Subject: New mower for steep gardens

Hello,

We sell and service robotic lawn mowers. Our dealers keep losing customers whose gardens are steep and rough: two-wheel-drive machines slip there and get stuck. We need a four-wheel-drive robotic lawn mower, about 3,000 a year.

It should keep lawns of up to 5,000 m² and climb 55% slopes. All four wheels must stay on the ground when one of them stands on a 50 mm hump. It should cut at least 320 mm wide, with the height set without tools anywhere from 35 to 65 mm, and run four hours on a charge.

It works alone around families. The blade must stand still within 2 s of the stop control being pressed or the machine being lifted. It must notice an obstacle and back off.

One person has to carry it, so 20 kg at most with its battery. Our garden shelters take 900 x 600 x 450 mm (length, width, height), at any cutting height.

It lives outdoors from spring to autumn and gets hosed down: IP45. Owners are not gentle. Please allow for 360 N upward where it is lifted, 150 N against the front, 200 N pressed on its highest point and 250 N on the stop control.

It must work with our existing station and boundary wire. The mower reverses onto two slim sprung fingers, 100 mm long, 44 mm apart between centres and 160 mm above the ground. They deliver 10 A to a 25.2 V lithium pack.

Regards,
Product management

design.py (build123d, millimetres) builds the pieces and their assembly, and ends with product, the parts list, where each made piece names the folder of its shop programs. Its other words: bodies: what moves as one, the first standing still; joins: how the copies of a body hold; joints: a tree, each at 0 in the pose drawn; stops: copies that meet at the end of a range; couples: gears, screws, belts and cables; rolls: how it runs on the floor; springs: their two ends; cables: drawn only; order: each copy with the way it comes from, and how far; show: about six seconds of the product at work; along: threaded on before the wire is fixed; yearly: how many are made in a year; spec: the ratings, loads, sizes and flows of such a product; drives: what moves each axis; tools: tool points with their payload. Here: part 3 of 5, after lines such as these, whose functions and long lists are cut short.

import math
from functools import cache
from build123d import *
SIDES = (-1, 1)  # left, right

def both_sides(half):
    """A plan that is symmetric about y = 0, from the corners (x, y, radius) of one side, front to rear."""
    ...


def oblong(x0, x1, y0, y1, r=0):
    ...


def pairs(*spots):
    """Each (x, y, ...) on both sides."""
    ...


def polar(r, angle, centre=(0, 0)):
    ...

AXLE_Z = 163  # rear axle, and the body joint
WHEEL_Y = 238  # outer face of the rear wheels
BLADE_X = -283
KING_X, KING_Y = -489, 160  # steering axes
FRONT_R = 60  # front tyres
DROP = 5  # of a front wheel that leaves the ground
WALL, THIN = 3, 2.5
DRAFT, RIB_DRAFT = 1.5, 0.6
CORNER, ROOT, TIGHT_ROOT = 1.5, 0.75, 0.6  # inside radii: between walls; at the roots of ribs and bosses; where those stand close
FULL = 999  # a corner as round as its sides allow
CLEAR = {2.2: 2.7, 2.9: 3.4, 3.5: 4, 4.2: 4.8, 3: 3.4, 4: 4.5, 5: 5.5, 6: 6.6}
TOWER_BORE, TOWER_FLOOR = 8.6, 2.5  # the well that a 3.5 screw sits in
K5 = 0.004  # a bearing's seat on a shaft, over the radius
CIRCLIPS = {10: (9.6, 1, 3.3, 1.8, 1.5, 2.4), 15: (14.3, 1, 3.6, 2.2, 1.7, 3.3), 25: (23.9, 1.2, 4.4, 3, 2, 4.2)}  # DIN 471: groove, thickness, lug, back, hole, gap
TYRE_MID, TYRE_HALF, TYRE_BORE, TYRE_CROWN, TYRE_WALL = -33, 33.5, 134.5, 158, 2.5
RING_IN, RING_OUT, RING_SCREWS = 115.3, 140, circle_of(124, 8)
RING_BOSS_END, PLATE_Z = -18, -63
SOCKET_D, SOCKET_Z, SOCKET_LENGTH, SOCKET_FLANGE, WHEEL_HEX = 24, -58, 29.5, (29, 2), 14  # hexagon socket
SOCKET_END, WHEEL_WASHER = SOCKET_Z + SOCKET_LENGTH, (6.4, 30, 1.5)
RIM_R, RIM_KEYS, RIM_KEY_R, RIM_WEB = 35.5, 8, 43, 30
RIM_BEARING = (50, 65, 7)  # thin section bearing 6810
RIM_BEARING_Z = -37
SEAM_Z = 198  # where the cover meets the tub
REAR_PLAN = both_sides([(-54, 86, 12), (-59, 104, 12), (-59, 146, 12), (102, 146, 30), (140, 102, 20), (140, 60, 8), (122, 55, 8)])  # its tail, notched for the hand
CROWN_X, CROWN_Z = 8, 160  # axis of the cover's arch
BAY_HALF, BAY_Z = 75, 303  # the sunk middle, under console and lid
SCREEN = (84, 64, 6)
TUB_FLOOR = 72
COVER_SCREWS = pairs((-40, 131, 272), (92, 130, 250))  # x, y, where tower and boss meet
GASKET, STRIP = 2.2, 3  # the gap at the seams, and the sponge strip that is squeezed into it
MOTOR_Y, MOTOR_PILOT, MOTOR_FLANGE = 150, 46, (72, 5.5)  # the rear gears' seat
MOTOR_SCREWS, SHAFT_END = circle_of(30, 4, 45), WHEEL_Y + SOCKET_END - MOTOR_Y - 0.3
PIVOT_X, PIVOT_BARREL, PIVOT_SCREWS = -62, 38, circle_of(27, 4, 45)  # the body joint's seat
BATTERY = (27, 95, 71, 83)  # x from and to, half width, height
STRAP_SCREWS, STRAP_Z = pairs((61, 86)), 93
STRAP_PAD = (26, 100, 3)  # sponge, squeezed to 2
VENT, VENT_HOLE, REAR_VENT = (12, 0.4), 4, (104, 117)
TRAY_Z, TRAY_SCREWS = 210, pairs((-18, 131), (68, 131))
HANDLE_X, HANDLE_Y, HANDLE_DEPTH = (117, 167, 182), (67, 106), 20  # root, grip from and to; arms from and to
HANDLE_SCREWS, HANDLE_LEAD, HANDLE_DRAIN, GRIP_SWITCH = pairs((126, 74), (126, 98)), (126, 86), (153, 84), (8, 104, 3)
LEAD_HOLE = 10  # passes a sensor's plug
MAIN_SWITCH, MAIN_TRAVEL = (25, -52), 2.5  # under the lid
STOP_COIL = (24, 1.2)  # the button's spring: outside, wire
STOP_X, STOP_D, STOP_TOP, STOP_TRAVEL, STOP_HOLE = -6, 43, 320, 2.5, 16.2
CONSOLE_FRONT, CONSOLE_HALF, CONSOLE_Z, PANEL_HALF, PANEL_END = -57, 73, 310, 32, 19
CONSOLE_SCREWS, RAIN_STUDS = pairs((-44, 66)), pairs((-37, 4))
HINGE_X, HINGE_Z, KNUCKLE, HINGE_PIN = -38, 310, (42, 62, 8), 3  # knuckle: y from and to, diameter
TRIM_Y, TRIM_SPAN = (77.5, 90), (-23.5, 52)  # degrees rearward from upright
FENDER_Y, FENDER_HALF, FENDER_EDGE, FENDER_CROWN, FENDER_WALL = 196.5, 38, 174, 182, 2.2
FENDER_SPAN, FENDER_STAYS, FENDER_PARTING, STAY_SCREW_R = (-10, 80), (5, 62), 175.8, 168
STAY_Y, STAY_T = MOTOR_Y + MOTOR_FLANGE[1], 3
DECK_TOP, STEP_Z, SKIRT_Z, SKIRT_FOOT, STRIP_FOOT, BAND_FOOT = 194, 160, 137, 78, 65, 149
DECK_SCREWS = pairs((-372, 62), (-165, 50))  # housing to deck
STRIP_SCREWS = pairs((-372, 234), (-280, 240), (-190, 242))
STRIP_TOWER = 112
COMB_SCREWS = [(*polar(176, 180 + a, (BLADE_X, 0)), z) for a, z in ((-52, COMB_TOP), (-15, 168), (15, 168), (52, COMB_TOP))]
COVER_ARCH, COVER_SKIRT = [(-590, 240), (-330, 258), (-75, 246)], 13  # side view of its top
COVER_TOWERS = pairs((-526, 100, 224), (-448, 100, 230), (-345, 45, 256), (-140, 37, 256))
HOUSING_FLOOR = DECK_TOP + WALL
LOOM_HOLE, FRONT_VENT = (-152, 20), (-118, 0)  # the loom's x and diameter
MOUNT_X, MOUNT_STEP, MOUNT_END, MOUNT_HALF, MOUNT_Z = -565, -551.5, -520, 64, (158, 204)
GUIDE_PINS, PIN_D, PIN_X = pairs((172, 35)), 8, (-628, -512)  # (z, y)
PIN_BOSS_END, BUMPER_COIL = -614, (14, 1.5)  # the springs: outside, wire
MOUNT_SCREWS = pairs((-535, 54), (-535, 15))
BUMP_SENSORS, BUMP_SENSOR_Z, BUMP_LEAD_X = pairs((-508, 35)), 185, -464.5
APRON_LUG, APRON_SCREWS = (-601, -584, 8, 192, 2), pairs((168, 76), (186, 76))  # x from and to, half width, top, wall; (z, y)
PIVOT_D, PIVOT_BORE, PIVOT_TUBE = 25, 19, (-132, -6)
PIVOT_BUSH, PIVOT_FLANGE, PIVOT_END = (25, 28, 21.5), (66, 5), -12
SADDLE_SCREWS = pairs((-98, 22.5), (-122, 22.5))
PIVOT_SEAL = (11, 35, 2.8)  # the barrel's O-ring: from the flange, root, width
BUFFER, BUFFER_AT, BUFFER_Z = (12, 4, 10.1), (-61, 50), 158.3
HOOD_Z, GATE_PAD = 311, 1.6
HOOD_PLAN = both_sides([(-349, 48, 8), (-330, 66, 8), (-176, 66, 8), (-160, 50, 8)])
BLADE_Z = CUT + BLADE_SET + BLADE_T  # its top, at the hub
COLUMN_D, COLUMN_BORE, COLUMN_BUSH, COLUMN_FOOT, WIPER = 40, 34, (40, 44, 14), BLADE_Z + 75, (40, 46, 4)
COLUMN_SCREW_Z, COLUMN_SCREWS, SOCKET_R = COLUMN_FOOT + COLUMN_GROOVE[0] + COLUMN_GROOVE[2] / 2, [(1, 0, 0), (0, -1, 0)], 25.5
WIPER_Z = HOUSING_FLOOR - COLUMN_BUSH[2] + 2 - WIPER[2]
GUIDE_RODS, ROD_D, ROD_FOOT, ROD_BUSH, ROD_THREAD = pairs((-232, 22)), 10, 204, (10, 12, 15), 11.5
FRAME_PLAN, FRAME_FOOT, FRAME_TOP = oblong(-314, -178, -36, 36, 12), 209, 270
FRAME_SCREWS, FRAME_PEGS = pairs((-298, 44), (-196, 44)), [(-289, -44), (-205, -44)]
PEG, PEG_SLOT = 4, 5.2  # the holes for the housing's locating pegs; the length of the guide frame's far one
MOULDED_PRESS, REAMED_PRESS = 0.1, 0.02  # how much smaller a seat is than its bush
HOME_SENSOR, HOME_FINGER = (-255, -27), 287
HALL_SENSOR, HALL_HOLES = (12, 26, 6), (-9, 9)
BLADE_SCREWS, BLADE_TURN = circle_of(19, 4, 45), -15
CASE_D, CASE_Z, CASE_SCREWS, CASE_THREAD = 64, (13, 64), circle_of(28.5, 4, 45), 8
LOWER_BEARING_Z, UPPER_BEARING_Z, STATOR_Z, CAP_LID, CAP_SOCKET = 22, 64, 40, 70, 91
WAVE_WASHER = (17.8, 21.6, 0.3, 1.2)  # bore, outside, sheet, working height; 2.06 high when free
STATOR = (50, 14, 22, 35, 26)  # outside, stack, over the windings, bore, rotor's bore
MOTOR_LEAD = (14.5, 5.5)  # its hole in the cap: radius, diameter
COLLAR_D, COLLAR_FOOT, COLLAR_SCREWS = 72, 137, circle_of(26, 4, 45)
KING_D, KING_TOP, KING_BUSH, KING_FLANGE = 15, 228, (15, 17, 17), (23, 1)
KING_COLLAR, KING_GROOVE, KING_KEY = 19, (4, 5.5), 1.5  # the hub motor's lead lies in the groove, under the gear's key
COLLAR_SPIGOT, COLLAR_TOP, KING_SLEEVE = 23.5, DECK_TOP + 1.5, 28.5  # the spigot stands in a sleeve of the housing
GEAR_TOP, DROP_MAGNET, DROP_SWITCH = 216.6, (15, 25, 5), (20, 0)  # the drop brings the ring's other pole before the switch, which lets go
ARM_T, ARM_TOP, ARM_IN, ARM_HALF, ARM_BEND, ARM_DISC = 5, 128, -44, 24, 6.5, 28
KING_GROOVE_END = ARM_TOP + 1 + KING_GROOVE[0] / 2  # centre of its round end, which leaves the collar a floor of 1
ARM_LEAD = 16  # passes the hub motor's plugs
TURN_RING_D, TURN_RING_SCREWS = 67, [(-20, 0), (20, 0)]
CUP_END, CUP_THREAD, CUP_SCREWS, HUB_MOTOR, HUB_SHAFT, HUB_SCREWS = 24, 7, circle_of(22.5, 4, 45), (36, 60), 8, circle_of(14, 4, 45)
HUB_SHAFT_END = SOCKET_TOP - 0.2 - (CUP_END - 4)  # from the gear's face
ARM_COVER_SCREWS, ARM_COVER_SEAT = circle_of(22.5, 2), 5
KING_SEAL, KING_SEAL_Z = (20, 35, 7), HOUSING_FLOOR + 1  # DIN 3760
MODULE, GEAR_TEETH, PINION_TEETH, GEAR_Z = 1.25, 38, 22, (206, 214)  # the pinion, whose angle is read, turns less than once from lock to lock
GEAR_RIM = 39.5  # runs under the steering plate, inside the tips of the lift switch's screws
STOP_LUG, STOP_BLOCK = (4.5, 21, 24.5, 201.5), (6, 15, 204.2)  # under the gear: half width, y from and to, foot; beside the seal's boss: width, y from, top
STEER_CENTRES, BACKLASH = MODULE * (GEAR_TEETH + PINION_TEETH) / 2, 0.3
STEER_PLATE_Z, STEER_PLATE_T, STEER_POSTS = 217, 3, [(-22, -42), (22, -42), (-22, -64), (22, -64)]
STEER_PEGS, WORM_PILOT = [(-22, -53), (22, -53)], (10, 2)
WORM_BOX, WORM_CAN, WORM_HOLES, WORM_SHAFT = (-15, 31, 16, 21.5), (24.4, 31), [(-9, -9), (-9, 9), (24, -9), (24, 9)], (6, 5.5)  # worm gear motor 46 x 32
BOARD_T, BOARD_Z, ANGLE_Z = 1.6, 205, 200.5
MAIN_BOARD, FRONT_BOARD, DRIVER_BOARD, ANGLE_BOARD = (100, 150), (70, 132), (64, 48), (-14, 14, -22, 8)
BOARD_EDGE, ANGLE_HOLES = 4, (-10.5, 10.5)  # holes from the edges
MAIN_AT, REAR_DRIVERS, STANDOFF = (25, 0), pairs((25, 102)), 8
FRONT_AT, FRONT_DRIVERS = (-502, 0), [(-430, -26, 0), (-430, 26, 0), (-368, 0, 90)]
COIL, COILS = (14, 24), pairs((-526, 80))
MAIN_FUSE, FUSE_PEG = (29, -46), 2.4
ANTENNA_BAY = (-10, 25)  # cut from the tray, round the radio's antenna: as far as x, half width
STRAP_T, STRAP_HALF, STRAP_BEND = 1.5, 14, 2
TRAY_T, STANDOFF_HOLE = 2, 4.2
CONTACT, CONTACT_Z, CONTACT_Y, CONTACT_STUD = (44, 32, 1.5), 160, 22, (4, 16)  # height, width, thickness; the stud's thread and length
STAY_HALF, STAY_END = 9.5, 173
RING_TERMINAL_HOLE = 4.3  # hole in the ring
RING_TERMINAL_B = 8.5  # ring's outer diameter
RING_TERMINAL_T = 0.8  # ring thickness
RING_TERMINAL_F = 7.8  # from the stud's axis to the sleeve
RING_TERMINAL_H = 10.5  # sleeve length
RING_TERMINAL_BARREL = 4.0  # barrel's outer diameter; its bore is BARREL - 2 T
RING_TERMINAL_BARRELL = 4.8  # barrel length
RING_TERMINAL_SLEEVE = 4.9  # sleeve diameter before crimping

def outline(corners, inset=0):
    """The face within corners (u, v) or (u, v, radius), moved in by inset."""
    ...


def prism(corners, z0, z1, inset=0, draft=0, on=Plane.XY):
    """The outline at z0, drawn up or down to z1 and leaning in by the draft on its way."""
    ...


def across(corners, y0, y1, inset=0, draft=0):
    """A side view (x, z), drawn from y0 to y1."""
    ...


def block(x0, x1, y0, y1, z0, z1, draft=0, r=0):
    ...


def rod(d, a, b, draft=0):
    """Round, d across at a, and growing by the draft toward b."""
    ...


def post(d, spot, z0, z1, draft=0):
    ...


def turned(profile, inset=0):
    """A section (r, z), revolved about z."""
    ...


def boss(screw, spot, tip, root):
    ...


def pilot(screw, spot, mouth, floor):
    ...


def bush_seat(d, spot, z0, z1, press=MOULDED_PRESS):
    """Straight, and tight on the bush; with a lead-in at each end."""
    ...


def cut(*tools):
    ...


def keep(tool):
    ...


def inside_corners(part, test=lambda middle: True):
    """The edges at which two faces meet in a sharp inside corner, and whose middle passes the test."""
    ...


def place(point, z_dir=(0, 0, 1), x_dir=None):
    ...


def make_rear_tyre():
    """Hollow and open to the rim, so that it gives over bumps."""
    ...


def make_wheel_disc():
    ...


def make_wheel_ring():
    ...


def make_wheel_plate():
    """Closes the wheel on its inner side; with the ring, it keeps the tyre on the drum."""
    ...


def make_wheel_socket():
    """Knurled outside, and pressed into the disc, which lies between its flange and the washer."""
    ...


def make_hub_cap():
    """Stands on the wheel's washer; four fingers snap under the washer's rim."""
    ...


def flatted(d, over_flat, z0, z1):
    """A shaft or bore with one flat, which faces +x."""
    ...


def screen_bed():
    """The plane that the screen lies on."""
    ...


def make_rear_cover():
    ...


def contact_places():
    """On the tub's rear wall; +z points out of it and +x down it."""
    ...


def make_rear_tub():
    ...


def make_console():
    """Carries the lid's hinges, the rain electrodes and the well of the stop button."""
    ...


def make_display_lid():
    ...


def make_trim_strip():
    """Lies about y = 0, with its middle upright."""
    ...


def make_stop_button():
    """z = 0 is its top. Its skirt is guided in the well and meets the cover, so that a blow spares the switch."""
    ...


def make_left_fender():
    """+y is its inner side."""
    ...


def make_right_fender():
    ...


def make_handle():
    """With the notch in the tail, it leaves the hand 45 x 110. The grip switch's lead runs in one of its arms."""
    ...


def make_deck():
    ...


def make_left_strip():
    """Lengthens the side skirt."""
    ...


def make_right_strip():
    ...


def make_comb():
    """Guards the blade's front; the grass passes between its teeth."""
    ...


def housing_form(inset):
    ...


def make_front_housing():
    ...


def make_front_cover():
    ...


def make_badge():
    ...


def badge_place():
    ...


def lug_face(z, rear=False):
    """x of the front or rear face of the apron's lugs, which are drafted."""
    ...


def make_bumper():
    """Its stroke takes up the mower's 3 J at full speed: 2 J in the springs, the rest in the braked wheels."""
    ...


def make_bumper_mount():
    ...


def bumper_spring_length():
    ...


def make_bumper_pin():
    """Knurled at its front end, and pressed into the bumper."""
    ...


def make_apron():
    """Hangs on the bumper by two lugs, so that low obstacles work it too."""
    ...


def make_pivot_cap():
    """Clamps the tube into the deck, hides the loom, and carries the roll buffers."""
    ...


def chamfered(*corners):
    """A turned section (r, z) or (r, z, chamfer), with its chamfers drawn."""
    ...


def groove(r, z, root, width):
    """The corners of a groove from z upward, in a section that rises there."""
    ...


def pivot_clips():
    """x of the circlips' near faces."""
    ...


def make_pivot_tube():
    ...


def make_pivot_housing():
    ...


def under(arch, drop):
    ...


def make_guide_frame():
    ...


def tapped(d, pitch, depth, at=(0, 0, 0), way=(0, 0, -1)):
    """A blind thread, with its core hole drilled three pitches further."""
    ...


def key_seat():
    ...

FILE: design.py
def motor_case_section():
    (z0, z1), r, stator = CASE_Z, CASE_D / 2, STATOR[0] / 2 + 0.02
    return chamfered((11, z0), (r, z0, 1), (r, z1, 0.5), (stator, z1, 0.5), (stator, STATOR_Z), (stator - 1.3, STATOR_Z), (stator - 1.3, LOWER_BEARING_Z + 9), (13.994, LOWER_BEARING_Z + 9, 0.5), (13.994, LOWER_BEARING_Z), (11, LOWER_BEARING_Z))


def make_motor_case():
    with BuildPart() as case:
        add(turned(motor_case_section()))
        cut(*[tapped(3, 0.5, CASE_THREAD, (*s, CASE_Z[1])) for s in CASE_SCREWS])
    return case.part


def motor_cap_section():
    """The upper bearing slides in it, under a wave washer that holds the spindle down on the lower one."""
    z, socket, seat, bore, shoulder = CASE_Z[1], COLUMN_D / 2, COLUMN_FOOT - BLADE_Z, 11.01, UPPER_BEARING_Z + 7 + WAVE_WASHER[3]
    return chamfered((bore, z - 2, 0.5), (STATOR[0] / 2, z - 2, 0.5), (STATOR[0] / 2, z), (CASE_D / 2, z), (CASE_D / 2, CAP_LID, 0.5), (SOCKET_R, CAP_LID), (SOCKET_R, CAP_SOCKET, 0.5), (socket, CAP_SOCKET, 1), (socket, seat),
                     (8.5, seat), (8.5, shoulder), (bore, shoulder))


def make_motor_cap():
    centre = Vector(0, 0, COLUMN_SCREW_Z - BLADE_Z)
    with BuildPart() as cap:
        add(turned(motor_cap_section()))
        cut(*[post(CLEAR[3], s, 50, CAP_LID) for s in CASE_SCREWS], post(MOTOR_LEAD[1], (MOTOR_LEAD[0], 0), 50, CAP_SOCKET))
        cut(*[rod(4, centre, centre + Vector(way) * CASE_D) for way in COLUMN_SCREWS])  # M4
    return cap.part


# ======== Steering
def make_collar():
    """Its spigot centres the kingpin's two bushes in the housing, and so on the seal and the pinion."""
    top, r, spigot = DECK_TOP - WALL, COLLAR_D / 2, COLLAR_SPIGOT / 2 - 0.2
    with BuildPart() as collar:
        add(turned([(0, COLLAR_FOOT), (r - 0.5, COLLAR_FOOT, 1), (r + 0.5, top), (r - 2, top), (r - 3.2, COLLAR_FOOT + WALL, CORNER), (spigot + 0.6, COLLAR_FOOT + WALL, CORNER), (spigot, COLLAR_TOP - 0.4), (spigot - 0.4, COLLAR_TOP), (0, COLLAR_TOP)]))
        add([boss(4.2, s, top, COLLAR_FOOT + 2) for s in COLLAR_SCREWS])
        fillet(inside_corners(collar.part), ROOT)
        cut(bush_seat(KING_BUSH[1], (0, 0), COLLAR_FOOT, COLLAR_TOP, REAMED_PRESS))
        cut(*[pilot(4.2, s, top, top - 16) for s in COLLAR_SCREWS], *[post(4, s, top - 19, COLLAR_FOOT, RIB_DRAFT) for s in COLLAR_SCREWS])
    return collar.part


def kingpin_section():
    r, shoulder, clip = KING_D / 2 - 0.02, COLLAR_FOOT - KING_FLANGE[1], groove(KING_D / 2 - 0.02, GEAR_TOP + DROP - 0.05, CIRCLIPS[15][0], 1.1)  # DIN 471 15
    return chamfered((0, ARM_TOP - ARM_T), (6.95, ARM_TOP - ARM_T, 0.3), (6.95, ARM_TOP), (KING_COLLAR / 2, ARM_TOP), (KING_COLLAR / 2, shoulder), (r, shoulder), *clip, (r, KING_TOP, 0.8), (0, KING_TOP))


def make_kingpin():
    """Turns and slides in its bushes: off the ground, the wheel's weight draws it down until its circlip lies on the gear. The lead is laid into its open groove, in sealant."""
    width, depth = KING_GROOVE
    with BuildPart() as pin:
        add(turned(kingpin_section()))
        with BuildSketch(Plane.YZ.offset(KING_D / 2 - depth)):
            SlotArc(Edge.make_line((0, KING_GROOVE_END), (0, KING_TOP + width)), width)
        extrude(amount=KING_D, mode=Mode.SUBTRACT)
    return pin.part


def arm_plates():
    """The arm's two flats, each up to the bend: the top in (x, y), the leg in (x, z)."""
    y, z = ARM_IN + ARM_BEND, ARM_TOP - ARM_T - ARM_BEND
    top = [(-ARM_HALF, y), (ARM_HALF, y), (ARM_HALF, -16, 5), (27, -9, 8), (27, 9, 8), (12, 16, 8), (-12, 16, 8), (-27, 9, 8), (-27, -9, 8), (-ARM_HALF, -16, 5)]
    leg = [(ARM_HALF, z), (-ARM_HALF, z), (-ARM_HALF, FRONT_R + 36, 10), (-ARM_DISC, FRONT_R + 20, 15), (-ARM_DISC, FRONT_R - ARM_DISC, 22), (ARM_DISC, FRONT_R - ARM_DISC, 22), (ARM_DISC, FRONT_R + 20, 15), (ARM_HALF, FRONT_R + 36, 10)]
    return top, leg


def arm_holes():
    """(diameter, u, v) in the top and in the leg."""
    return [(14, 0, 0)] + [(CLEAR[2.9], *s) for s in TURN_RING_SCREWS], [(ARM_LEAD, 0, FRONT_R)] + [(CLEAR[3], u, FRONT_R + v) for u, v in CUP_SCREWS + ARM_COVER_SCREWS]


def make_wheel_arm():
    (top, leg), (top_holes, leg_holes) = arm_plates(), arm_holes()
    y, z = ARM_IN + ARM_BEND, ARM_TOP - ARM_T - ARM_BEND
    with BuildPart() as arm:
        add([prism(top, ARM_TOP - ARM_T, ARM_TOP), across(leg, ARM_IN, ARM_IN - ARM_T)])
        add(Solid.revolve(Plane.XZ.offset(-y) * outline(oblong(-ARM_HALF, ARM_HALF, ARM_TOP - ARM_T, ARM_TOP)), 90, Axis((0, y, z), (1, 0, 0))))
        cut(*[post(d, (u, v), ARM_TOP - ARM_T, ARM_TOP) for d, u, v in top_holes], *[rod(d, (u, ARM_IN, v), (u, ARM_IN - ARM_T, v)) for d, u, v in leg_holes])
    return arm.part


def make_turn_ring():
    """Turns with the wheel, under the collar."""
    r, top, foot = TURN_RING_D / 2, COLLAR_FOOT - 1, ARM_TOP - ARM_T
    with BuildPart() as ring:
        add(turned([(12.5, top), (r + 1.4, top), (r + 1.5, top - 2), (r, top - 2), (r - 0.2, foot), (r - 2.2, foot), (r - 2.4, top - 2), (12.6, top - 2)]))
        with PolarLocations(0, 12, 15):
            add(block(r - 1, r + 1.4, -1.4, 1.4, top - 2, foot, 1))
        add([boss(2.9, s, ARM_TOP, top - 1) for s in TURN_RING_SCREWS])
        cut(*turn_ring_notches(), *[pilot(2.9, s, ARM_TOP, top) for s in TURN_RING_SCREWS])
    return ring.part


def turn_ring_notches():
    return [block(-ARM_HALF - 0.5, ARM_HALF + 0.5, -45, -15, ARM_TOP - 8, ARM_TOP + 0.2, 1), block(-4, 4, -45, -22, ARM_TOP - 8, ARM_TOP + 5, 1)]


def arm_cover_form(inset):
    """z = 0 lies on the arm, +z points inboard and +y up."""
    cup = turned([(0, -bool(inset)), (ARM_DISC - inset, -bool(inset)), (ARM_DISC - 0.5 - inset, 13 - inset, 4 - inset), (0, 13 - inset)])
    return cup + (across([(-8 + inset, -bool(inset)), (8 - inset, -bool(inset)), (7 - inset, 11 - inset, 3.5 - inset), (-7 + inset, 11 - inset, 3.5 - inset)], 20, 60) & block(-20, 20, 0, 57 + 5 * bool(inset), -2, 20, 2))


def make_arm_cover():
    """Covers the hub motor's lead and the cup's screws."""
    with BuildPart() as cover:
        add(arm_cover_form(0) - arm_cover_form(2))
        add([post(8.6, s, 0, 12, 1) & arm_cover_form(1) for s in ARM_COVER_SCREWS])
        cut(*[post(CLEAR[3], s, 0, ARM_COVER_SEAT) for s in ARM_COVER_SCREWS], *[post(6, s, ARM_COVER_SEAT, 14, 1) for s in ARM_COVER_SCREWS])
    return cover.part


def motor_cup_section():
    """In the wheel's frame."""
    bore, seat, shoulder = HUB_MOTOR[0] / 2 + 0.5, RIM_BEARING[0] / 2 + K5, RIM_BEARING_Z
    return chamfered((bore, ARM_IN, 0.5), (seat + 1.5, ARM_IN, 0.5), (seat + 1.5, shoulder), (seat, shoulder), (seat, shoulder + 8, 0.5), (bore + 2.5, shoulder + 8), (bore + 2.5, CUP_END, 0.5), (11.05, CUP_END), (11.05, CUP_END - 4), (bore, CUP_END - 4))


def make_motor_cup():
    with BuildPart() as cup:
        add(turned(motor_cup_section()))
        cut(*[tapped(3, 0.5, CUP_THREAD, (*s, ARM_IN), (0, 0, 1)) for s in CUP_SCREWS + ARM_COVER_SCREWS], *[post(CLEAR[3], s, CUP_END - 4, CUP_END) for s in HUB_SCREWS])
    return cup.part


def gear_face(teeth, turn):
    """Involute teeth, 20 degrees, each thinned by half the backlash; a tooth points along the angle turn."""
    pitch = MODULE * teeth / 2
    base, tip, root = pitch * math.cos(math.radians(20)), pitch + MODULE, pitch - 1.25 * MODULE

    def half_angle(r):
        involute = lambda radius: math.tan(a := math.acos(min(base / radius, 1))) - a
        return math.degrees((math.pi * MODULE - BACKLASH) / 2 / (2 * pitch) + involute(pitch) - involute(r))

    radii = [max(base, root), (max(base, root) + tip) / 2, tip]
    edges = []
    for k in range(teeth):
        a = turn + k * 360 / teeth
        up, down = ([polar(r, a + hand * half_angle(r)) for r in radii] for hand in SIDES)
        feet = [polar(root, a + hand * half_angle(radii[0])) for hand in SIDES]
        edges += [Edge.make_three_point_arc(*up), Edge.make_line(up[2], down[2]), Edge.make_three_point_arc(*down[::-1]), Edge.make_line(feet[1], polar(root, a + 360 / teeth - half_angle(radii[0])))]
        if base > root:
            edges += [Edge.make_line(feet[0], up[0]), Edge.make_line(down[0], feet[1])]
    return Face(Wire(edges))


def make_steering_gear():
    """Stands on the upper bush, and the steering plate keeps it down; the kingpin slides through it, on its key. Its lug runs between the housing's stops."""
    half, root, end, lug_foot = STOP_LUG
    (z0, z1), foot, hub, key = GEAR_Z, COLLAR_TOP + KING_FLANGE[1], KING_SEAL[0] / 2, KING_GROOVE[0] / 2 - 0.05
    with BuildPart() as gear:
        extrude(Pos(0, 0, z0) * gear_face(GEAR_TEETH, -90), z1 - z0, (0, 0, 1))
        add(post(GEAR_RIM, (0, 0), GEAR_TOP, z1, 2))
        cut(turned([(10.5, z0 + WALL, CORNER), (18.4, z0 + WALL, CORNER), (18.6, GEAR_TOP), (10.3, GEAR_TOP)]))
        add(turned([(0, foot), (9.4, foot), (hub - 0.05, foot + 1.5), (hub + 0.04, z0), (0, z0)]))  # the seal runs on this hub
        fillet(inside_corners(gear.part, lambda p: not z0 + 0.1 < p.Z < z1 - 0.1), ROOT)
        add(block(-half, half, root, end, z0, lug_foot, RIB_DRAFT))
        cut(post(KING_D + 0.1, (0, 0), z0, GEAR_TOP, RIB_DRAFT), post(KING_D + 0.1, (0, 0), z0, foot, RIB_DRAFT))
        add([block(-key, key, -KING_D / 2 - 1, KING_KEY - KING_D / 2, z0, end, RIB_DRAFT) for end in (GEAR_TOP, foot)])
    return gear.part


def pinion_teeth(z0, z1):
    return Solid.extrude(Pos(0, 0, z0) * gear_face(PINION_TEETH, 90 + 180 / PINION_TEETH), (0, 0, z1 - z0))


def pinion_bore(z0, z1):
    """Round for the magnet, and above that flatted for the shaft."""
    d = WORM_SHAFT[0] + 0.1
    return flatted(d, WORM_SHAFT[1] + 0.1, z0, z1).rotate(Axis.Z, -90).fuse(post(d, (0, 0), z0, GEAR_Z[0] + 1.3))


def make_steering_pinion():
    """Sintered, since the motor's small flat would crush a plastic one; holds the angle sensor's magnet in its underside."""
    z0, z1 = GEAR_Z
    with BuildPart() as pinion:
        add([pinion_teeth(z0, z1), post(10, (0, 0), z0 - 1.2, z0, 10)])
        cut(pinion_bore(z0 - 1.2, z1))
    return pinion.part


def steer_motor_place():
    return place((0, -STEER_CENTRES, STEER_PLATE_Z + STEER_PLATE_T), (0, 0, -1), (0, -1, 0))


def steer_motor_screws():
    return [(v, -STEER_CENTRES - u) for u, v in WORM_HOLES]


def flat_piece(corners, holes, thickness):
    """Sheet within corners, with holes (diameter, x, y)."""
    with BuildPart() as sheet:
        with BuildSketch():
            add(outline(corners))
            for d, x, y in holes:
                with Locations((x, y)):
                    Circle(d / 2, mode=Mode.SUBTRACT)
        extrude(amount=thickness)
    return sheet.part


def drop_switch_screws():
    return [(DROP_SWITCH[0], DROP_SWITCH[1] + u) for u in HALL_HOLES]


def steering_plate_flat():
    """Its arm carries the lift switch; the right plate lies the other way up, so that both arms are in front."""
    arm = DROP_MAGNET[1] / 2 + 1
    return [(-28, -70, 5), (28, -70, 5), (28, 15, 4), (arm, 15, 4), (arm, -23, 4), (-28, -23, 5)], [(CLEAR[3], *s) for s in steer_motor_screws()] + [(CLEAR[3.5], *s) for s in STEER_POSTS]


def steering_plate_seats():
    """Reamed, for the motor's pilot and the housing's pegs: they set the gears' centres."""
    return [(WORM_PILOT[0], 0, -STEER_CENTRES)] + [(PEG, *s) for s in STEER_PEGS]


def make_steering_plate():
    plan, holes = steering_plate_flat()
    return flat_piece(plan, holes + steering_plate_seats() + [(3, *s) for s in drop_switch_screws()], STEER_PLATE_T)  # M3


def board_holes(size):
    return [(u * (size[0] / 2 - BOARD_EDGE), v * (size[1] / 2 - BOARD_EDGE)) for u in SIDES for v in SIDES]


def board_screws(size, x, y, turn=0):
    return [(x + (v if turn else u), y + (u if turn else v)) for u, v in board_holes(size)]


def front_board_screws():
    return board_screws(FRONT_BOARD, *FRONT_AT) + [s for spot in FRONT_DRIVERS for s in board_screws(DRIVER_BOARD, *spot)]


def rear_board_screws():
    return board_screws(MAIN_BOARD, *MAIN_AT) + [s for spot in REAR_DRIVERS for s in board_screws(DRIVER_BOARD, *spot)]


# ======== Sheet pieces of the rear body
def folded(path, thickness, bend, half):
    """A strip that follows the middle line path (u, v), bent at each corner, reaching half to each side of z = 0."""
    with BuildPart() as strip:
        with BuildSketch():
            with BuildLine():
                FilletPolyline(*path, radius=bend + thickness / 2)
            trace(line_width=thickness)
        extrude(amount=half, both=True)
    return strip.part


def strap_path():
    """(y, z)"""
    top, side, foot = TUB_FLOOR + WALL + BATTERY[3] + 2 + STRAP_T / 2, BATTERY[2] + 2 + STRAP_T / 2, STRAP_Z + STRAP_T / 2
    end = STRAP_SCREWS[1][1] + 8
    return [(-end, foot), (-side, foot), (-side, top), (side, top), (side, foot), (end, foot)]


def make_battery_strap():
    x = STRAP_SCREWS[0][0]
    with BuildPart() as strap:
        add(Plane.YZ.offset(x) * folded(strap_path(), STRAP_T, STRAP_BEND, STRAP_HALF))
        cut(*[post(CLEAR[4.2], s, STRAP_Z, STRAP_Z + STRAP_T) for s in STRAP_SCREWS])
    return strap.part


def contact_flat():
    height, width, _ = CONTACT
    return oblong(-height / 2, height / 2, -width / 2, width / 2, 4), [(CONTACT_STUD[0], 0, 0)]


def make_charge_contact():
    """Its stud is clinched in, and the lead's terminal is clamped on that between two nuts: no plastic lies in the current's joints."""
    return flat_piece(*contact_flat(), CONTACT[2])


def board_tray_flat():
    plan = both_sides([(*ANTENNA_BAY, 3), (-28, ANTENNA_BAY[1], 3), (-28, 137, 5), (78, 137, 5)])
    return plan, [(CLEAR[3.5], *s) for s in TRAY_SCREWS] + [(STANDOFF_HOLE, *s) for s in rear_board_screws()]


def make_board_tray():
    return flat_piece(*board_tray_flat(), TRAY_T)


def stay_screws():
    """(x, z) about the axle."""
    return [(Vector(u, STAY_SCREW_R).rotate(Axis.Z, -angle).X, Vector(u, STAY_SCREW_R).rotate(Axis.Z, -angle).Y) for angle in FENDER_STAYS for u in (-5, 5)]


def fender_stay_flat():
    """Two arms on a ring; (x, z) about the axle."""
    def arm(angle):
        return [(*tuple(Vector(u, v).rotate(Axis.Z, -angle))[:2], r) for u, v, r in ((-STAY_HALF, 42, 10), (-STAY_HALF, STAY_END, 2), (STAY_HALF, STAY_END, 2), (STAY_HALF, 42, 10))]

    plan = arm(FENDER_STAYS[0]) + arm(FENDER_STAYS[1]) + [(*polar(42, a), FULL) for a in (-10, -55, -100, -145, 170, 130)]
    return plan, [(34.5, 0, 0)] + [(CLEAR[4.2], *s) for s in MOTOR_SCREWS]


def make_fender_stay():
    plan, holes = fender_stay_flat()
    return flat_piece(plan, holes + [(3, *s) for s in stay_screws()], STAY_T)  # M3


# ======== Bought parts
def make_tapping(d, length):
    head, height = 0.95 * d, 0.83 * d
    with BuildPart() as screw:
        add(turned([(0, -length), (0.1 * d, -length), (d / 2, 0.8 * d - length), (d / 2, 0), (head, 0), (head, 0.55 * height), (0.65 * head, height), (0, height)]))
        cut(block(-0.45 * d, 0.45 * d, -0.1 * d, 0.1 * d, height / 2, height), block(-0.1 * d, 0.1 * d, -0.45 * d, 0.45 * d, height / 2, height))
    return screw.part


def keyed(head, d, length, key, top):
    with BuildPart() as screw:
        add(turned([(0, -length), (0.4 * d, -length), (d / 2, 0.1 * d - length), (d / 2, 0), *head, (0, top)]))
        with BuildSketch(Plane.XY.offset(top)):
            RegularPolygon(key / 2, 6, major_radius=False)
        extrude(amount=-min(0.5 * d, top * 0.6) if top else -0.5 * d, mode=Mode.SUBTRACT)
    return screw.part


def make_button_screw(d, length):
    return keyed([(0.95 * d, 0), (0.95 * d, 0.08 * d), (0.72 * d, 0.38 * d), (0.38 * d, 0.55 * d)], d, length, {3: 2, 4: 2.5, 5: 3, 6: 4}[d], 0.55 * d)


def make_cap_screw(d, length):
    head = {3: 5.5, 4: 7}[d] / 2
    return keyed([(head, 0), (head, d - 0.3), (head - 0.3, d)], d, length, {3: 2.5, 4: 3}[d], d)


def make_set_screw(d, length):
    return keyed([], d, length, d / 2, 0)


def make_nut(d):
    flats, height = {3: (5.5, 2.4), 4: (7, 3.2), 16: (19, 3)}[d]
    with BuildPart() as nut:
        with BuildSketch():
            RegularPolygon(flats / 2, 6, major_radius=False)
            Circle(d / 2, mode=Mode.SUBTRACT)
        extrude(amount=height)
    return nut.part


def make_ring(bore, outside, height):
    """Washers, sleeves, magnets, pins and bearing rings."""
    with BuildPart() as ring:
        with BuildSketch():
            Circle(outside / 2)
            if bore:
                Circle(bore / 2, mode=Mode.SUBTRACT)
        extrude(amount=height)
    return ring.part


def make_stop_spring():
    return make_ring(STOP_COIL[0] - 2 * STOP_COIL[1], STOP_COIL[0], STOP_SPRING[1] - STOP_SPRING[0])


def make_bumper_spring():
    return make_ring(BUMPER_COIL[0] - 2 * BUMPER_COIL[1], BUMPER_COIL[0], bumper_spring_length())


def ball_row(bore, outside, width, play):
    """Drawn as one ring."""
    pitch = (bore + outside) / 2
    return Pos(0, 0, width / 3 - play) * make_ring(bore + 0.2 * (outside - bore), pitch + 2 * play, width / 3 + 2 * play)


def make_inner_ring(bore, outside, width):
    with BuildPart() as ring:
        add([make_ring(bore, bore + 0.32 * (outside - bore), width), ball_row(bore, outside, width, 0)])
    return ring.part


def make_outer_ring(bore, outside, width):
    with BuildPart() as ring:
        add(make_ring(bore + 0.32 * (outside - bore) + 0.4, outside, width))
        cut(ball_row(bore, outside, width, 0.05))
    return ring.part


def make_circlip(root, t, lug, back, hole, gap):
    r, side = root / 2, gap / 2 + hole
    with BuildPart() as clip:
        with BuildSketch():
            with Locations((0, 0.2 * back)):
                Circle(r + 0.8 * back)
            with Locations((-side, -0.6 * r), (side, -0.6 * r)):
                Rectangle(2 * hole, r + lug, align=(Align.CENTER, Align.MAX))
            Circle(r + lug, mode=Mode.INTERSECT)
            Circle(r, mode=Mode.SUBTRACT)
            Rectangle(gap, r + 2 * lug, align=(Align.CENTER, Align.MAX), mode=Mode.SUBTRACT)
            with Locations(*[(hand * side, -math.sqrt((r + lug - hole) ** 2 - side ** 2)) for hand in SIDES]):
                Circle(hole / 2, mode=Mode.SUBTRACT)
        extrude(amount=t)
    return clip.part


def make_e_clip():
    """DIN 6799 6"""
    with BuildPart() as clip:
        add(make_ring(6, 12, 0.7))
        cut(block(-7, 0, -2.6, 2.6, 0, 0.7))
    return clip.part


def make_buffer():
    d, height, tip = BUFFER
    with BuildPart() as buffer:
        add(turned([(0, 0), (d / 2, 0), (tip / 2, -height), (0, -height)]))
    return buffer.part


def make_bush(bore, outside, length, flange, t):
    with BuildPart() as bush:
        add(turned(chamfered((bore / 2 + 0.02, t - length), (outside / 2, t - length, 0.5), (outside / 2, 0), (flange / 2, 0), (flange / 2, t), (bore / 2 + 0.02, t))))
    return bush.part


def make_standoff():
    with BuildPart() as standoff:
        add(turned([(1.5, 0), (STANDOFF_HOLE / 2, 0), (STANDOFF_HOLE / 2, STANDOFF), (1.5, STANDOFF)]))
    return standoff.part


def make_o_ring(bore, cord):
    with BuildPart() as ring:
        Torus((bore + cord) / 2, cord / 2)
    return ring.part


def make_wheel_gear():
    """z = 0 is the flange's seat; it holds the output bearings and the shaft seal."""
    flange, t, pilot_r = MOTOR_FLANGE[0] / 2, MOTOR_FLANGE[1], MOTOR_PILOT / 2
    with BuildPart() as gear:
        add(turned(chamfered((0, -68), (21, -68, 0.5), (21, -8), (pilot_r, -8, 0.5), *groove(pilot_r, -5.4, 43, 2.8), (pilot_r, 0), (flange, 0), (flange, t, 0.5), (17, t), (17, 28, 1), (10.05, 28), (10.05, -6), (0, -6))))
        cut(*[post(CLEAR[4.2], s, 0, t) for s in MOTOR_SCREWS])
    return gear.part


def make_wheel_motor():
    with BuildPart() as motor:
        add(turned(chamfered((0, -122), (19, -122, 2), (19, -114), (21, -114, 0.5), (21, -68, 0.5), (0, -68))))
    return motor.part


def make_wheel_shaft():
    shoulder, end = WHEEL_Y + SOCKET_Z - MOTOR_Y, SHAFT_END
    with BuildPart() as shaft:
        add(post(20, (0, 0), -6, shoulder))
        with BuildSketch(Plane.XY.offset(shoulder)) as hexagon:
            RegularPolygon(WHEEL_HEX / 2 - 0.05, 6, major_radius=False)
            fillet(hexagon.vertices(), 1.5)
        extrude(amount=end - shoulder)
        cut(post(6, (0, 0), end, end - 18))
    return shaft.part


def make_hub_motor():
    """z = 0 is the gear's face."""
    d, length = HUB_MOTOR
    with BuildPart() as motor:
        add(turned(chamfered((0, -length), (d / 2, -length, 1), *groove(d / 2, -32, d - 1, 0.8), (d / 2, 0, 0.5), (11, 0), (11, 2), (HUB_SHAFT / 2 + 0.05, 2), (HUB_SHAFT / 2 + 0.05, -8), (0, -8))))
        cut(*[post(3, s, 0, -6) for s in HUB_SCREWS])
    return motor.part


def make_hub_shaft():
    flat, end = RIM_WEB - WALL - CUP_END + 4, HUB_SHAFT_END
    with BuildPart() as shaft:
        add([post(HUB_SHAFT, (0, 0), -8, flat), flatted(HUB_SHAFT, HUB_SHAFT - 1, flat, end)])
        cut(post(4, (0, 0), end, end - 11))
    return shaft.part


def make_worm_motor(piloted):
    """z = 0 is the gear's face, and the motor lies along +x."""
    x0, x1, half, height = WORM_BOX
    with BuildPart() as motor:
        add([block(x0, x1, -half, half, 0, -height, r=3), rod(WORM_CAN[0], (x1, 0, -12.6), (x1 + WORM_CAN[1], 0, -12.6))])
        if piloted:
            add(turned(chamfered((0, 0), (WORM_PILOT[0] / 2 - 0.015, 0), (WORM_PILOT[0] / 2 - 0.015, WORM_PILOT[1], 0.4), (0, WORM_PILOT[1]))))
        cut(post(WORM_SHAFT[0] + 0.1, (0, 0), WORM_PILOT[1], -8), *[post(3, s, 0, -7) for s in WORM_HOLES])
    return motor.part


def make_worm_shaft():
    with BuildPart() as shaft:
        add([post(WORM_SHAFT[0], (0, 0), -8, 3.5), flatted(*WORM_SHAFT, 3.5, STEER_PLATE_Z + STEER_PLATE_T - GEAR_Z[0] - 2.5)])
    return shaft.part


def make_stator():
    outside, stack, _, bore, _ = STATOR
    with BuildPart() as stator:
        add(make_ring(bore, outside, stack))
        with PolarLocations(bore / 2, 18):
            cut(block(-1.2, 1.2, -0.6, 0.6, 0, stack))
    return stator.part


def make_windings():
    outside, stack, length, bore, _ = STATOR
    tall = (length - stack) / 2
    with BuildPart() as windings:
        for z in (-tall, stack):
            add(turned(oblong(bore / 2 + 1.3, outside / 2 - 1.6, z, z + tall, 1.2)))
    return windings.part


def make_rotor():
    _, stack, _, bore, rotor_bore = STATOR
    with BuildPart() as rotor:
        add(Pos(0, 0, -2) * make_ring(rotor_bore, bore - 1.2, stack + 4))
        with PolarLocations(bore / 2 - 0.6, 20):
            cut(block(-2, 2, -0.25, 0.25, -2, stack + 2))
    return rotor.part


def make_key():
    with BuildPart() as key:
        add(key_seat())
    return key.part


def make_box(x0, x1, y0, y1, height, r):
    """Battery pack, its pad, the touch screen and the grip switch."""
    with BuildPart() as box:
        add(block(x0, x1, y0, y1, 0, height, r=r))
    return box.part


def make_hall_switch():
    x, y, height = HALL_SENSOR
    with BuildPart() as switch:
        add(block(-x / 2, x / 2, -y / 2, y / 2, 0, height, r=2))
        cut(*[post(3.2, (0, u), 0, height) for u in HALL_HOLES])
    return switch.part


def make_stop_switch():
    """z = 0 lies on its gasket."""
    with BuildPart() as switch:
        add(turned([(0, -24), (7, -24), (7, -12), (8, -12), (8, 0), (10, 0), (10, 2), (3.05, 2), (3.05, -8), (0, -8)]))
        add([block(-0.25, 0.25, y - 1.4, y + 1.4, -24, -31) for y in (-3, 3)])
    return switch.part


def make_main_switch():
    """z = 0 lies on its gasket."""
    well = -0.6 - MAIN_TRAVEL
    with BuildPart() as switch:
        add(turned(chamfered((0, -26), (7, -26), (7, -15), (8, -15), (8, 0), (9, 0), (9, 2, 0.8), (6.1, 2), (6.1, well), (0, well))))
        add([block(-0.25, 0.25, y - 1.4, y + 1.4, -26, -33) for y in (-3, 3)])
    return switch.part

def make_ring_terminal_terminal():
    with BuildPart() as terminal:
        with BuildSketch():
            Circle(RING_TERMINAL_B / 2)
            with Locations((RING_TERMINAL_F / 2 - 0.1, 0)):
                Rectangle(RING_TERMINAL_F - 0.2, 0.85 * RING_TERMINAL_BARREL)  # the neck, which runs into the barrel
            Circle(RING_TERMINAL_HOLE / 2, mode=Mode.SUBTRACT)
        extrude(amount=RING_TERMINAL_T)
        with BuildSketch(Plane.YZ.offset(RING_TERMINAL_F - 0.8)):
            with Locations((0, RING_TERMINAL_BARREL / 2)):
                Circle(RING_TERMINAL_BARREL / 2)
                Circle(RING_TERMINAL_BARREL / 2 - RING_TERMINAL_T, mode=Mode.SUBTRACT)
        extrude(amount=RING_TERMINAL_BARRELL)
    return terminal.part


def make_ring_terminal_sleeve():
    with BuildPart() as sleeve:
        with BuildSketch(Plane.YZ.offset(RING_TERMINAL_F)):
            with Locations((0, RING_TERMINAL_BARREL / 2)):
                Circle(RING_TERMINAL_SLEEVE / 2)
                Circle(RING_TERMINAL_BARREL / 2 + 0.03, mode=Mode.SUBTRACT)
        extrude(amount=RING_TERMINAL_H)
        fillet(sleeve.edges().filter_by(GeomType.CIRCLE).group_by(Axis.X)[-1].sort_by(SortBy.RADIUS)[-1], 0.2)
    return sleeve.part


def make_wave_washer():
    bore, outside, t, height = WAVE_WASHER
    wave = (height - t) / 2
    rims = [Edge.make_spline([(*polar(d / 2, a), wave + wave * math.cos(math.radians(3 * a))) for a in range(0, 360, 10)], periodic=True) for d in (bore, outside)]
    with BuildPart() as washer:
        extrude(Face.make_surface_from_curves(*rims), amount=t, dir=(0, 0, 1))
    return washer.part


def make_rear_gasket():
    foot = SEAM_Z - GASKET
    with BuildPart() as gasket:
        add(prism(REAR_PLAN, foot, foot + STRIP, 0.15) - prism(REAR_PLAN, foot, foot + STRIP, WALL + 0.1))
    return gasket.part


def make_hood_gasket():
    with BuildPart() as gasket:
        add(prism(HOOD_PLAN, HOOD_Z, HOOD_Z + WALL, THIN + GASKET - STRIP, DRAFT) - prism(HOOD_PLAN, HOOD_Z, HOOD_Z + WALL, THIN + GASKET, DRAFT))
    return gasket.part


def make_plug(hole, cable, length):
    """A slit rubber plug round a cable, drawn before the hole squeezes its rib; z = 0 is the underside of its flange."""
    r, bore, rib = hole / 2, cable / 2, 0.08 * (hole - cable) + 0.05
    with BuildPart() as plug:
        add(turned(chamfered((bore, -length), (r, -length, 0.5), (r, -3), (r + rib, -2.2), (r + rib, -1.6), (r, -1), (r, 0), (r + 1.5, 0), (r + 1.5, 1.5, 0.5), (bore, 1.5))))
    return plug.part


def make_lip_seal(shaft, outside, width):
    """Shaft seal or wiper; its lip is at z = 0."""
    r, rim = shaft / 2, outside / 2
    with BuildPart() as seal:
        add(turned([(r - 0.25, 0.6), (r + 0.4, 0), (r + 1, 0), (r + 1.4, width - 1.2), (rim - 1, width - 1.2), (rim - 1, 0), (rim + 0.1, 0), (rim + 0.1, width), (r + 0.5, width)]))
    return seal.part


def make_front_gasket():
    with BuildPart() as gasket:
        add(housing_form(0.1) - housing_form(WALL))
        keep(under(COVER_ARCH, THIN))
        cut(under(COVER_ARCH, THIN + STRIP))
    return gasket.part


def board_flat(size):
    return oblong(-size[0] / 2, size[0] / 2, -size[1] / 2, size[1] / 2, 2), [(3.2, *s) for s in board_holes(size)]


def angle_board_flat():
    return oblong(*ANGLE_BOARD, 2), [(2.4, u, 0) for u in ANGLE_HOLES]


def make_main_board():
    plan, holes = board_flat(MAIN_BOARD)
    return flat_piece(plan, holes + [(FUSE_PEG, *MAIN_FUSE)], BOARD_T)


def make_front_board():
    return flat_piece(*board_flat(FRONT_BOARD), BOARD_T)


def make_driver_board():
    return flat_piece(*board_flat(DRIVER_BOARD), BOARD_T)


def make_wheel_driver():
    return flat_piece(*board_flat(DRIVER_BOARD), BOARD_T)


def make_hub_driver():
    return flat_piece(*board_flat(DRIVER_BOARD), BOARD_T)


def make_angle_board():
    return flat_piece(*angle_board_flat(), BOARD_T)


# ======== Places
UP, DOWN, FORWARD, REARWARD = (0, 0, 1), (0, 0, -1), (-1, 0, 0), (1, 0, 0)


def heads_up(spots, z):
    return [Pos(x, y, z) for x, y, *_ in spots]


def heads_down(spots, z):
    return [place((x, y, z), DOWN) for x, y, *_ in spots]


def in_towers(spots):
    return [place((x, y, z - TOWER_FLOOR), DOWN) for x, y, z in spots]


def on_axle(side, y):
    return place((0, side * y, AXLE_Z), (0, side, 0), REARWARD)


def unit(side):
    """A steering unit's frame."""
    return Pos(KING_X, side * KING_Y, 0) * Rot(0, 0, 90 - 90 * side)


def front_wheel(side):
    return unit(side) * place((0, 0, FRONT_R), (0, 1, 0), REARWARD)


def fender_place(side):
    return Pos(0, side * FENDER_Y, AXLE_Z) * Rot(0, sum(FENDER_SPAN) / 2, 0)


REAR_WHEELS, REAR_GEARS = [on_axle(s, WHEEL_Y) for s in SIDES], [on_axle(s, MOTOR_Y) for s in SIDES]
UNITS, FRONT_WHEELS = [unit(s) for s in SIDES], [front_wheel(s) for s in SIDES]
SPINDLE = Pos(BLADE_X, 0, BLADE_Z)
ROTOR = SPINDLE * Rot(0, 0, BLADE_TURN)
PIVOT_AXIS = place((0, 0, AXLE_Z), REARWARD, (0, 1, 0))
SHELF = SEAM_Z - GASKET - WALL  # the tub's flange, underside
ROOF = DECK_TOP - WALL
STEER_PLATES = [UNITS[0] * Pos(0, 0, STEER_PLATE_Z), UNITS[1] * place((0, 0, STEER_PLATE_Z + STEER_PLATE_T), DOWN, FORWARD)]
LIFT_SWITCHES = [Pos(KING_X - DROP_SWITCH[0], side * KING_Y, STEER_PLATE_Z + STEER_PLATE_T) for side in SIDES]
CONTACTS = contact_places()
TERMINALS = [where * place((0, 0, -WALL - 3.2), DOWN, FORWARD) for where in CONTACTS]  # each lies on its sealing nut
GRIP_AT = (sum(HANDLE_X[1:]) / 2, 0, SHELF - HANDLE_DEPTH - GRIP_SWITCH[2])
REAR_BOARD_Z = TRAY_Z + STANDOFF
STOP_SPRING = (BAY_Z, STOP_TOP - 2.2)


if __name__ == "__main__":
    screw_22, screw_29, screw_29_long = make_tapping(2.2, 6.5), make_tapping(2.9, 9.5), make_tapping(2.9, 13)
    screw_35, screw_35_long, screw_42, screw_42_long = make_tapping(3.5, 13), make_tapping(3.5, 16), make_tapping(4.2, 16), make_tapping(4.2, 19)
    m3x8, m3x10, m4x10, m5x12 = (make_button_screw(d, length) for d, length in ((3, 8), (3, 10), (4, 10), (5, 12)))
    cap_m3x12, cap_m3x16, magnet, hall_switch = make_cap_screw(3, 12), make_cap_screw(3, 16), make_ring(0, 6, 3), make_hall_switch()
    worm_shaft, column_bush, front_drivers = make_worm_shaft(), make_bush(*COLUMN_BUSH, 52, 2), [Pos(x, y, BOARD_Z) * Rot(0, 0, turn) for x, y, turn in FRONT_DRIVERS]

    def each(piece, places):
        return [where * piece for where in places]

    def within(frames, places):
        return [frame * where for frame in frames for where in places]

    assembly = Compound(children=[
        Location() * make_rear_tub(),  # Rear tub-1
        Location() * make_rear_gasket(),  # Rear gasket-1
        Location() * make_rear_cover(),  # Rear cover-1
        *each(screw_35_long, in_towers(COVER_SCREWS)),  # Rear cover screw
        *each(make_wheel_gear(), REAR_GEARS),  # Wheel gear
        *each(make_wheel_motor(), REAR_GEARS),  # Wheel motor
        *each(make_wheel_shaft(), REAR_GEARS),  # Wheel shaft
        *each(make_o_ring(43, 2), within(REAR_GEARS, [Pos(0, 0, -4)])),  # Gear O-ring
        *each(make_fender_stay(), [Plane.XZ.offset(-y).location * Pos(0, AXLE_Z, 0) for y in (-STAY_Y, STAY_Y + STAY_T)]),  # Fender stay
        *each(make_tapping(4.2, 25), within(REAR_GEARS, heads_up(MOTOR_SCREWS, MOTOR_FLANGE[1] + STAY_T))),  # Gear screw
        fender_place(-1) * make_left_fender(),  # Left fender-1
        fender_place(1) * make_right_fender(),  # Right fender-1
        *each(m3x8, [place((x, s * (STAY_Y - 4.5), AXLE_Z + z), (0, -s, 0)) for s in SIDES for x, z in stay_screws()]),  # Fender screw
        *each(make_wheel_disc(), REAR_WHEELS),  # Wheel disc
        *each(make_wheel_socket(), within(REAR_WHEELS, [Pos(0, 0, SOCKET_Z)])),  # Wheel socket
        *each(make_rear_tyre(), within(REAR_WHEELS, [Pos(0, 0, TYRE_MID)])),  # Rear tyre
        *each(make_wheel_ring(), REAR_WHEELS),  # Wheel ring
        *each(make_wheel_plate(), REAR_WHEELS),  # Wheel plate
        *each(screw_35_long, within(REAR_WHEELS, heads_down(RING_SCREWS, RING_BOSS_END - TOWER_FLOOR))),  # Ring screw
        *each(make_ring(*WHEEL_WASHER), within(REAR_WHEELS, [Pos(0, 0, SOCKET_END)])),  # Wheel washer
        *each(make_button_screw(6, 16), within(REAR_WHEELS, [Pos(0, 0, SOCKET_END + WHEEL_WASHER[2])])),  # Wheel screw
        *each(make_hub_cap(), REAR_WHEELS),  # Hub cap
        Pos(0, 0, TUB_FLOOR + WALL) * make_box(*BATTERY[:2], -BATTERY[2], BATTERY[2], BATTERY[3], 6),  # Battery-1
        Pos(STRAP_SCREWS[0][0], 0, TUB_FLOOR + WALL + BATTERY[3] + 2 - STRAP_PAD[2]) * make_box(-STRAP_PAD[0] / 2, STRAP_PAD[0] / 2, -STRAP_PAD[1] / 2, STRAP_PAD[1] / 2, STRAP_PAD[2], 1),  # Strap pad-1
        Pos(*REAR_VENT, SHELF + WALL) * make_ring(0, *VENT),  # Vent-1
        Pos(*FRONT_VENT, HOUSING_FLOOR) * make_ring(0, *VENT),  # Mesh vent-1
        Location() * make_battery_strap(),  # Battery strap-1
        *each(screw_42, heads_up(STRAP_SCREWS, STRAP_Z + STRAP_T)),  # Strap screw
        *each(make_charge_contact(), CONTACTS),  # Charge contact
        *each(make_ring(0, *CONTACT_STUD), within(CONTACTS, [place((0, 0, CONTACT[2]), DOWN)])),  # Contact stud
        *each(make_nut(4), within(CONTACTS, [place((0, 0, -WALL), DOWN)])),  # Contact nut
        *each(make_ring_terminal_terminal(), TERMINALS),  # Terminal
        *each(make_ring_terminal_sleeve(), TERMINALS),  # Terminal sleeve
        *each(make_ring(4.1, 7.6, 0.9), within(TERMINALS, [Pos(0, 0, RING_TERMINAL_T)])),  # Terminal washer
        *each(make_nut(4), within(TERMINALS, [Pos(0, 0, RING_TERMINAL_T + 0.9)])),  # Terminal nut
        Location() * make_handle(),  # Handle-1
        Pos(GRIP_AT) * make_box(-GRIP_SWITCH[0] / 2, GRIP_SWITCH[0] / 2, -GRIP_SWITCH[1] / 2, GRIP_SWITCH[1] / 2, GRIP_SWITCH[2], 2),  # Grip switch-1
        *each(screw_42, heads_down(HANDLE_SCREWS, SHELF - WALL)),  # Handle screw
        Pos(0, 0, TRAY_Z) * make_board_tray(),  # Board tray-1
        *each(screw_35, heads_up(TRAY_SCREWS, TRAY_Z + TRAY_T)),  # Tray screw
        *each(make_standoff(), heads_up(rear_board_screws(), TRAY_Z)),  # Standoff
        Pos(*MAIN_AT, REAR_BOARD_Z) * make_main_board(),  # Main board-1
        *each(make_wheel_driver(), heads_up(REAR_DRIVERS, REAR_BOARD_Z)),  # Wheel driver
        *each(make_hub_driver(), front_drivers[:2]),  # Hub driver
        front_drivers[2] * make_driver_board(),  # Driver board-1
        *each(m3x8, heads_up(rear_board_screws(), REAR_BOARD_Z + BOARD_T)),  # Rear board screw
        Location() * make_console(),  # Console-1
        *each(screw_29, heads_down(CONSOLE_SCREWS, BAY_Z - WALL)),  # Console screw
        *each(cap_m3x16, heads_up(RAIN_STUDS, CONSOLE_Z)),  # Rain electrode
        *each(make_nut(3), heads_down(RAIN_STUDS, BAY_Z - WALL)),  # Electrode nut
        *each(make_ring(16, 20, 1), heads_up([(STOP_X, 0), MAIN_SWITCH], BAY_Z)),  # Switch gasket
        Pos(STOP_X, 0, BAY_Z + 0.8) * make_stop_switch(),  # Stop switch-1
        Pos(STOP_X, 0, BAY_Z - 4.2) * make_ring(0, 6.02, STOP_SPRING[1] - BAY_Z + 4.2),  # Stop plunger-1
        Pos(*MAIN_SWITCH, BAY_Z + 0.8) * make_main_switch(),  # Main switch-1
        Pos(*MAIN_SWITCH, BAY_Z + 0.3) * make_ring(0, 12.1, 2.8),  # Main button-1
        *each(make_nut(16), heads_down([(STOP_X, 0), MAIN_SWITCH], BAY_Z - WALL)),  # Switch nut
        Pos(STOP_X, 0, STOP_SPRING[0]) * make_stop_spring(),  # Stop spring-1
        Pos(STOP_X, 0, STOP_TOP) * make_stop_button(),  # Stop button-1
        screen_bed() * make_box(-SCREEN[0] / 2, SCREEN[0] / 2, -SCREEN[1] / 2, SCREEN[1] / 2, SCREEN[2], 3),  # Touch screen-1
        Location() * make_display_lid(),  # Display lid-1
        *each(make_ring(0, HINGE_PIN, 32), [place((HINGE_X, s * (KNUCKLE[0] - 2.3), HINGE_Z), (0, s, 0)) for s in SIDES]),  # Hinge pin
        *each(make_trim_strip(), [Pos(CROWN_X, s * sum(TRIM_Y) / 2, CROWN_Z) * Rot(0, sum(TRIM_SPAN) / 2, 0) for s in SIDES]),  # Trim strip
        PIVOT_AXIS * Pos(0, 0, PIVOT_X) * make_pivot_housing(),  # Pivot housing-1
        *each(screw_42_long, within([PIVOT_AXIS], heads_down(PIVOT_SCREWS, PIVOT_X - PIVOT_FLANGE[1]))),  # Pivot screw
        *each(make_bush(*PIVOT_BUSH, 35, 1.5), within([PIVOT_AXIS], [place((0, 0, PIVOT_X - PIVOT_FLANGE[1]), DOWN), Pos(0, 0, PIVOT_END)])),  # Pivot bush
        PIVOT_AXIS * Pos(0, 0, PIVOT_X + PIVOT_SEAL[0] + PIVOT_SEAL[2] / 2) * make_o_ring(PIVOT_SEAL[1], 2),  # Barrel O-ring-1
        PIVOT_AXIS * Pos(0, 0, PIVOT_X - PIVOT_FLANGE[1] + PIVOT_BUSH[2] - 0.6) * make_o_ring(PIVOT_D, 1.8),  # Tube O-ring-1
        PIVOT_AXIS * Pos(0, 0, PIVOT_TUBE[1]) * make_plug(PIVOT_BORE, 8, 7),  # Tube plug-1
        PIVOT_AXIS * make_pivot_tube(),  # Pivot tube-1
        *each(make_circlip(*CIRCLIPS[25]), [PIVOT_AXIS * Pos(0, 0, x + 0.05) for x in pivot_clips()]),  # Pivot circlip
        Location() * make_pivot_cap(),  # Pivot cap-1
        *each(screw_42_long, heads_down(SADDLE_SCREWS, BUFFER_Z)),  # Saddle screw
        *each(make_buffer(), heads_up(pairs(BUFFER_AT), BUFFER_Z)),  # Roll buffer
        Location() * make_deck(),  # Deck-1
        Location() * make_left_strip(),  # Left strip-1
        Location() * make_right_strip(),  # Right strip-1
        *each(screw_35, heads_down(STRIP_SCREWS, STRIP_TOWER - TOWER_FLOOR)),  # Strip screw
        Location() * make_comb(),  # Comb-1
        *each(screw_35, in_towers(COMB_SCREWS)),  # Comb screw
        Location() * make_apron(),  # Apron-1
        *each(screw_42, [place((lug_face(z, True), y, z), REARWARD) for z, y in APRON_SCREWS]),  # Apron screw
        Location() * make_front_housing(),  # Front housing-1
        *each(screw_42, heads_up(DECK_SCREWS, HOUSING_FLOOR)),  # Deck screw
        Pos(LOOM_HOLE[0], 0, HOUSING_FLOOR) * make_plug(LOOM_HOLE[1], 8, 2 * WALL),  # Loom plug-1
        *each(make_plug(LEAD_HOLE, 2.5, 2 * WALL), [Pos(BUMP_LEAD_X, y, HOUSING_FLOOR) for _, y in BUMP_SENSORS] + [Pos(*HANDLE_LEAD, SHELF + WALL)]),  # Lead plug
        Pos(BLADE_X, 0, WIPER_Z) * make_lip_seal(*WIPER),  # Wiper-1
        *each(make_lip_seal(*KING_SEAL), within(UNITS, [Pos(0, 0, KING_SEAL_Z)])),  # King seal
        Location() * make_front_gasket(),  # Front gasket-1
        Location() * make_front_cover(),  # Front cover-1
        *each(screw_35, in_towers(COVER_TOWERS)),  # Front cover screw
        badge_place() * Pos(0, 0, 0.06) * make_badge(),  # Badge-1
        Location() * make_bumper_mount(),  # Bumper mount-1
        *each(screw_42_long, heads_up(MOUNT_SCREWS, HOUSING_FLOOR)),  # Mount screw
        Location() * make_bumper(),  # Bumper-1
        *each(make_bumper_pin(), [place((PIN_X[0], y, z), REARWARD) for z, y in GUIDE_PINS]),  # Bumper pin
        *each(make_bumper_spring(), [place((PIN_BOSS_END, y, z), REARWARD) for z, y in GUIDE_PINS]),  # Bumper spring
        *each(make_e_clip(), [place((MOUNT_END + 0.02, y, z), REARWARD, (0, 0, -1)) for z, y in GUIDE_PINS]),  # Bumper clip
        *each(magnet, [place((PIN_X[1], y, z), REARWARD) for z, y in GUIDE_PINS] + heads_down([HOME_SENSOR], HOME_FINGER)),  # Switch magnet
        *each(hall_switch, heads_up(BUMP_SENSORS, BUMP_SENSOR_Z - HALL_SENSOR[2]) + [Pos(*HOME_SENSOR, FRAME_TOP) * Rot(0, 0, 90)]),  # Hall switch
        *each(screw_29_long, heads_down([(x, y + u) for x, y in BUMP_SENSORS for u in HALL_HOLES], BUMP_SENSOR_Z - HALL_SENSOR[2]) + heads_up([(HOME_SENSOR[0] + u, HOME_SENSOR[1]) for u in HALL_HOLES], FRAME_TOP + HALL_SENSOR[2])),  # Switch screw
        *each(make_ring(0, *COIL), heads_up(COILS, HOUSING_FLOOR)),  # Wire coil
        Pos(*FRONT_AT, BOARD_Z) * make_front_board(),  # Front board-1
        *each(screw_29, heads_up(front_board_screws(), BOARD_Z + BOARD_T)),  # Front board screw
        Location() * make_guide_frame(),  # Guide frame-1
        *each(make_tapping(4.2, 13), heads_up(FRAME_SCREWS, FRAME_FOOT + WALL)),  # Frame screw
        *each(column_bush, [Pos(BLADE_X, 0, z) for z in (HOUSING_FLOOR, FRAME_TOP)]),  # Column bush
        *each(make_bush(*ROD_BUSH, 18, 1), heads_up(GUIDE_RODS, FRAME_TOP)),  # Rod bush
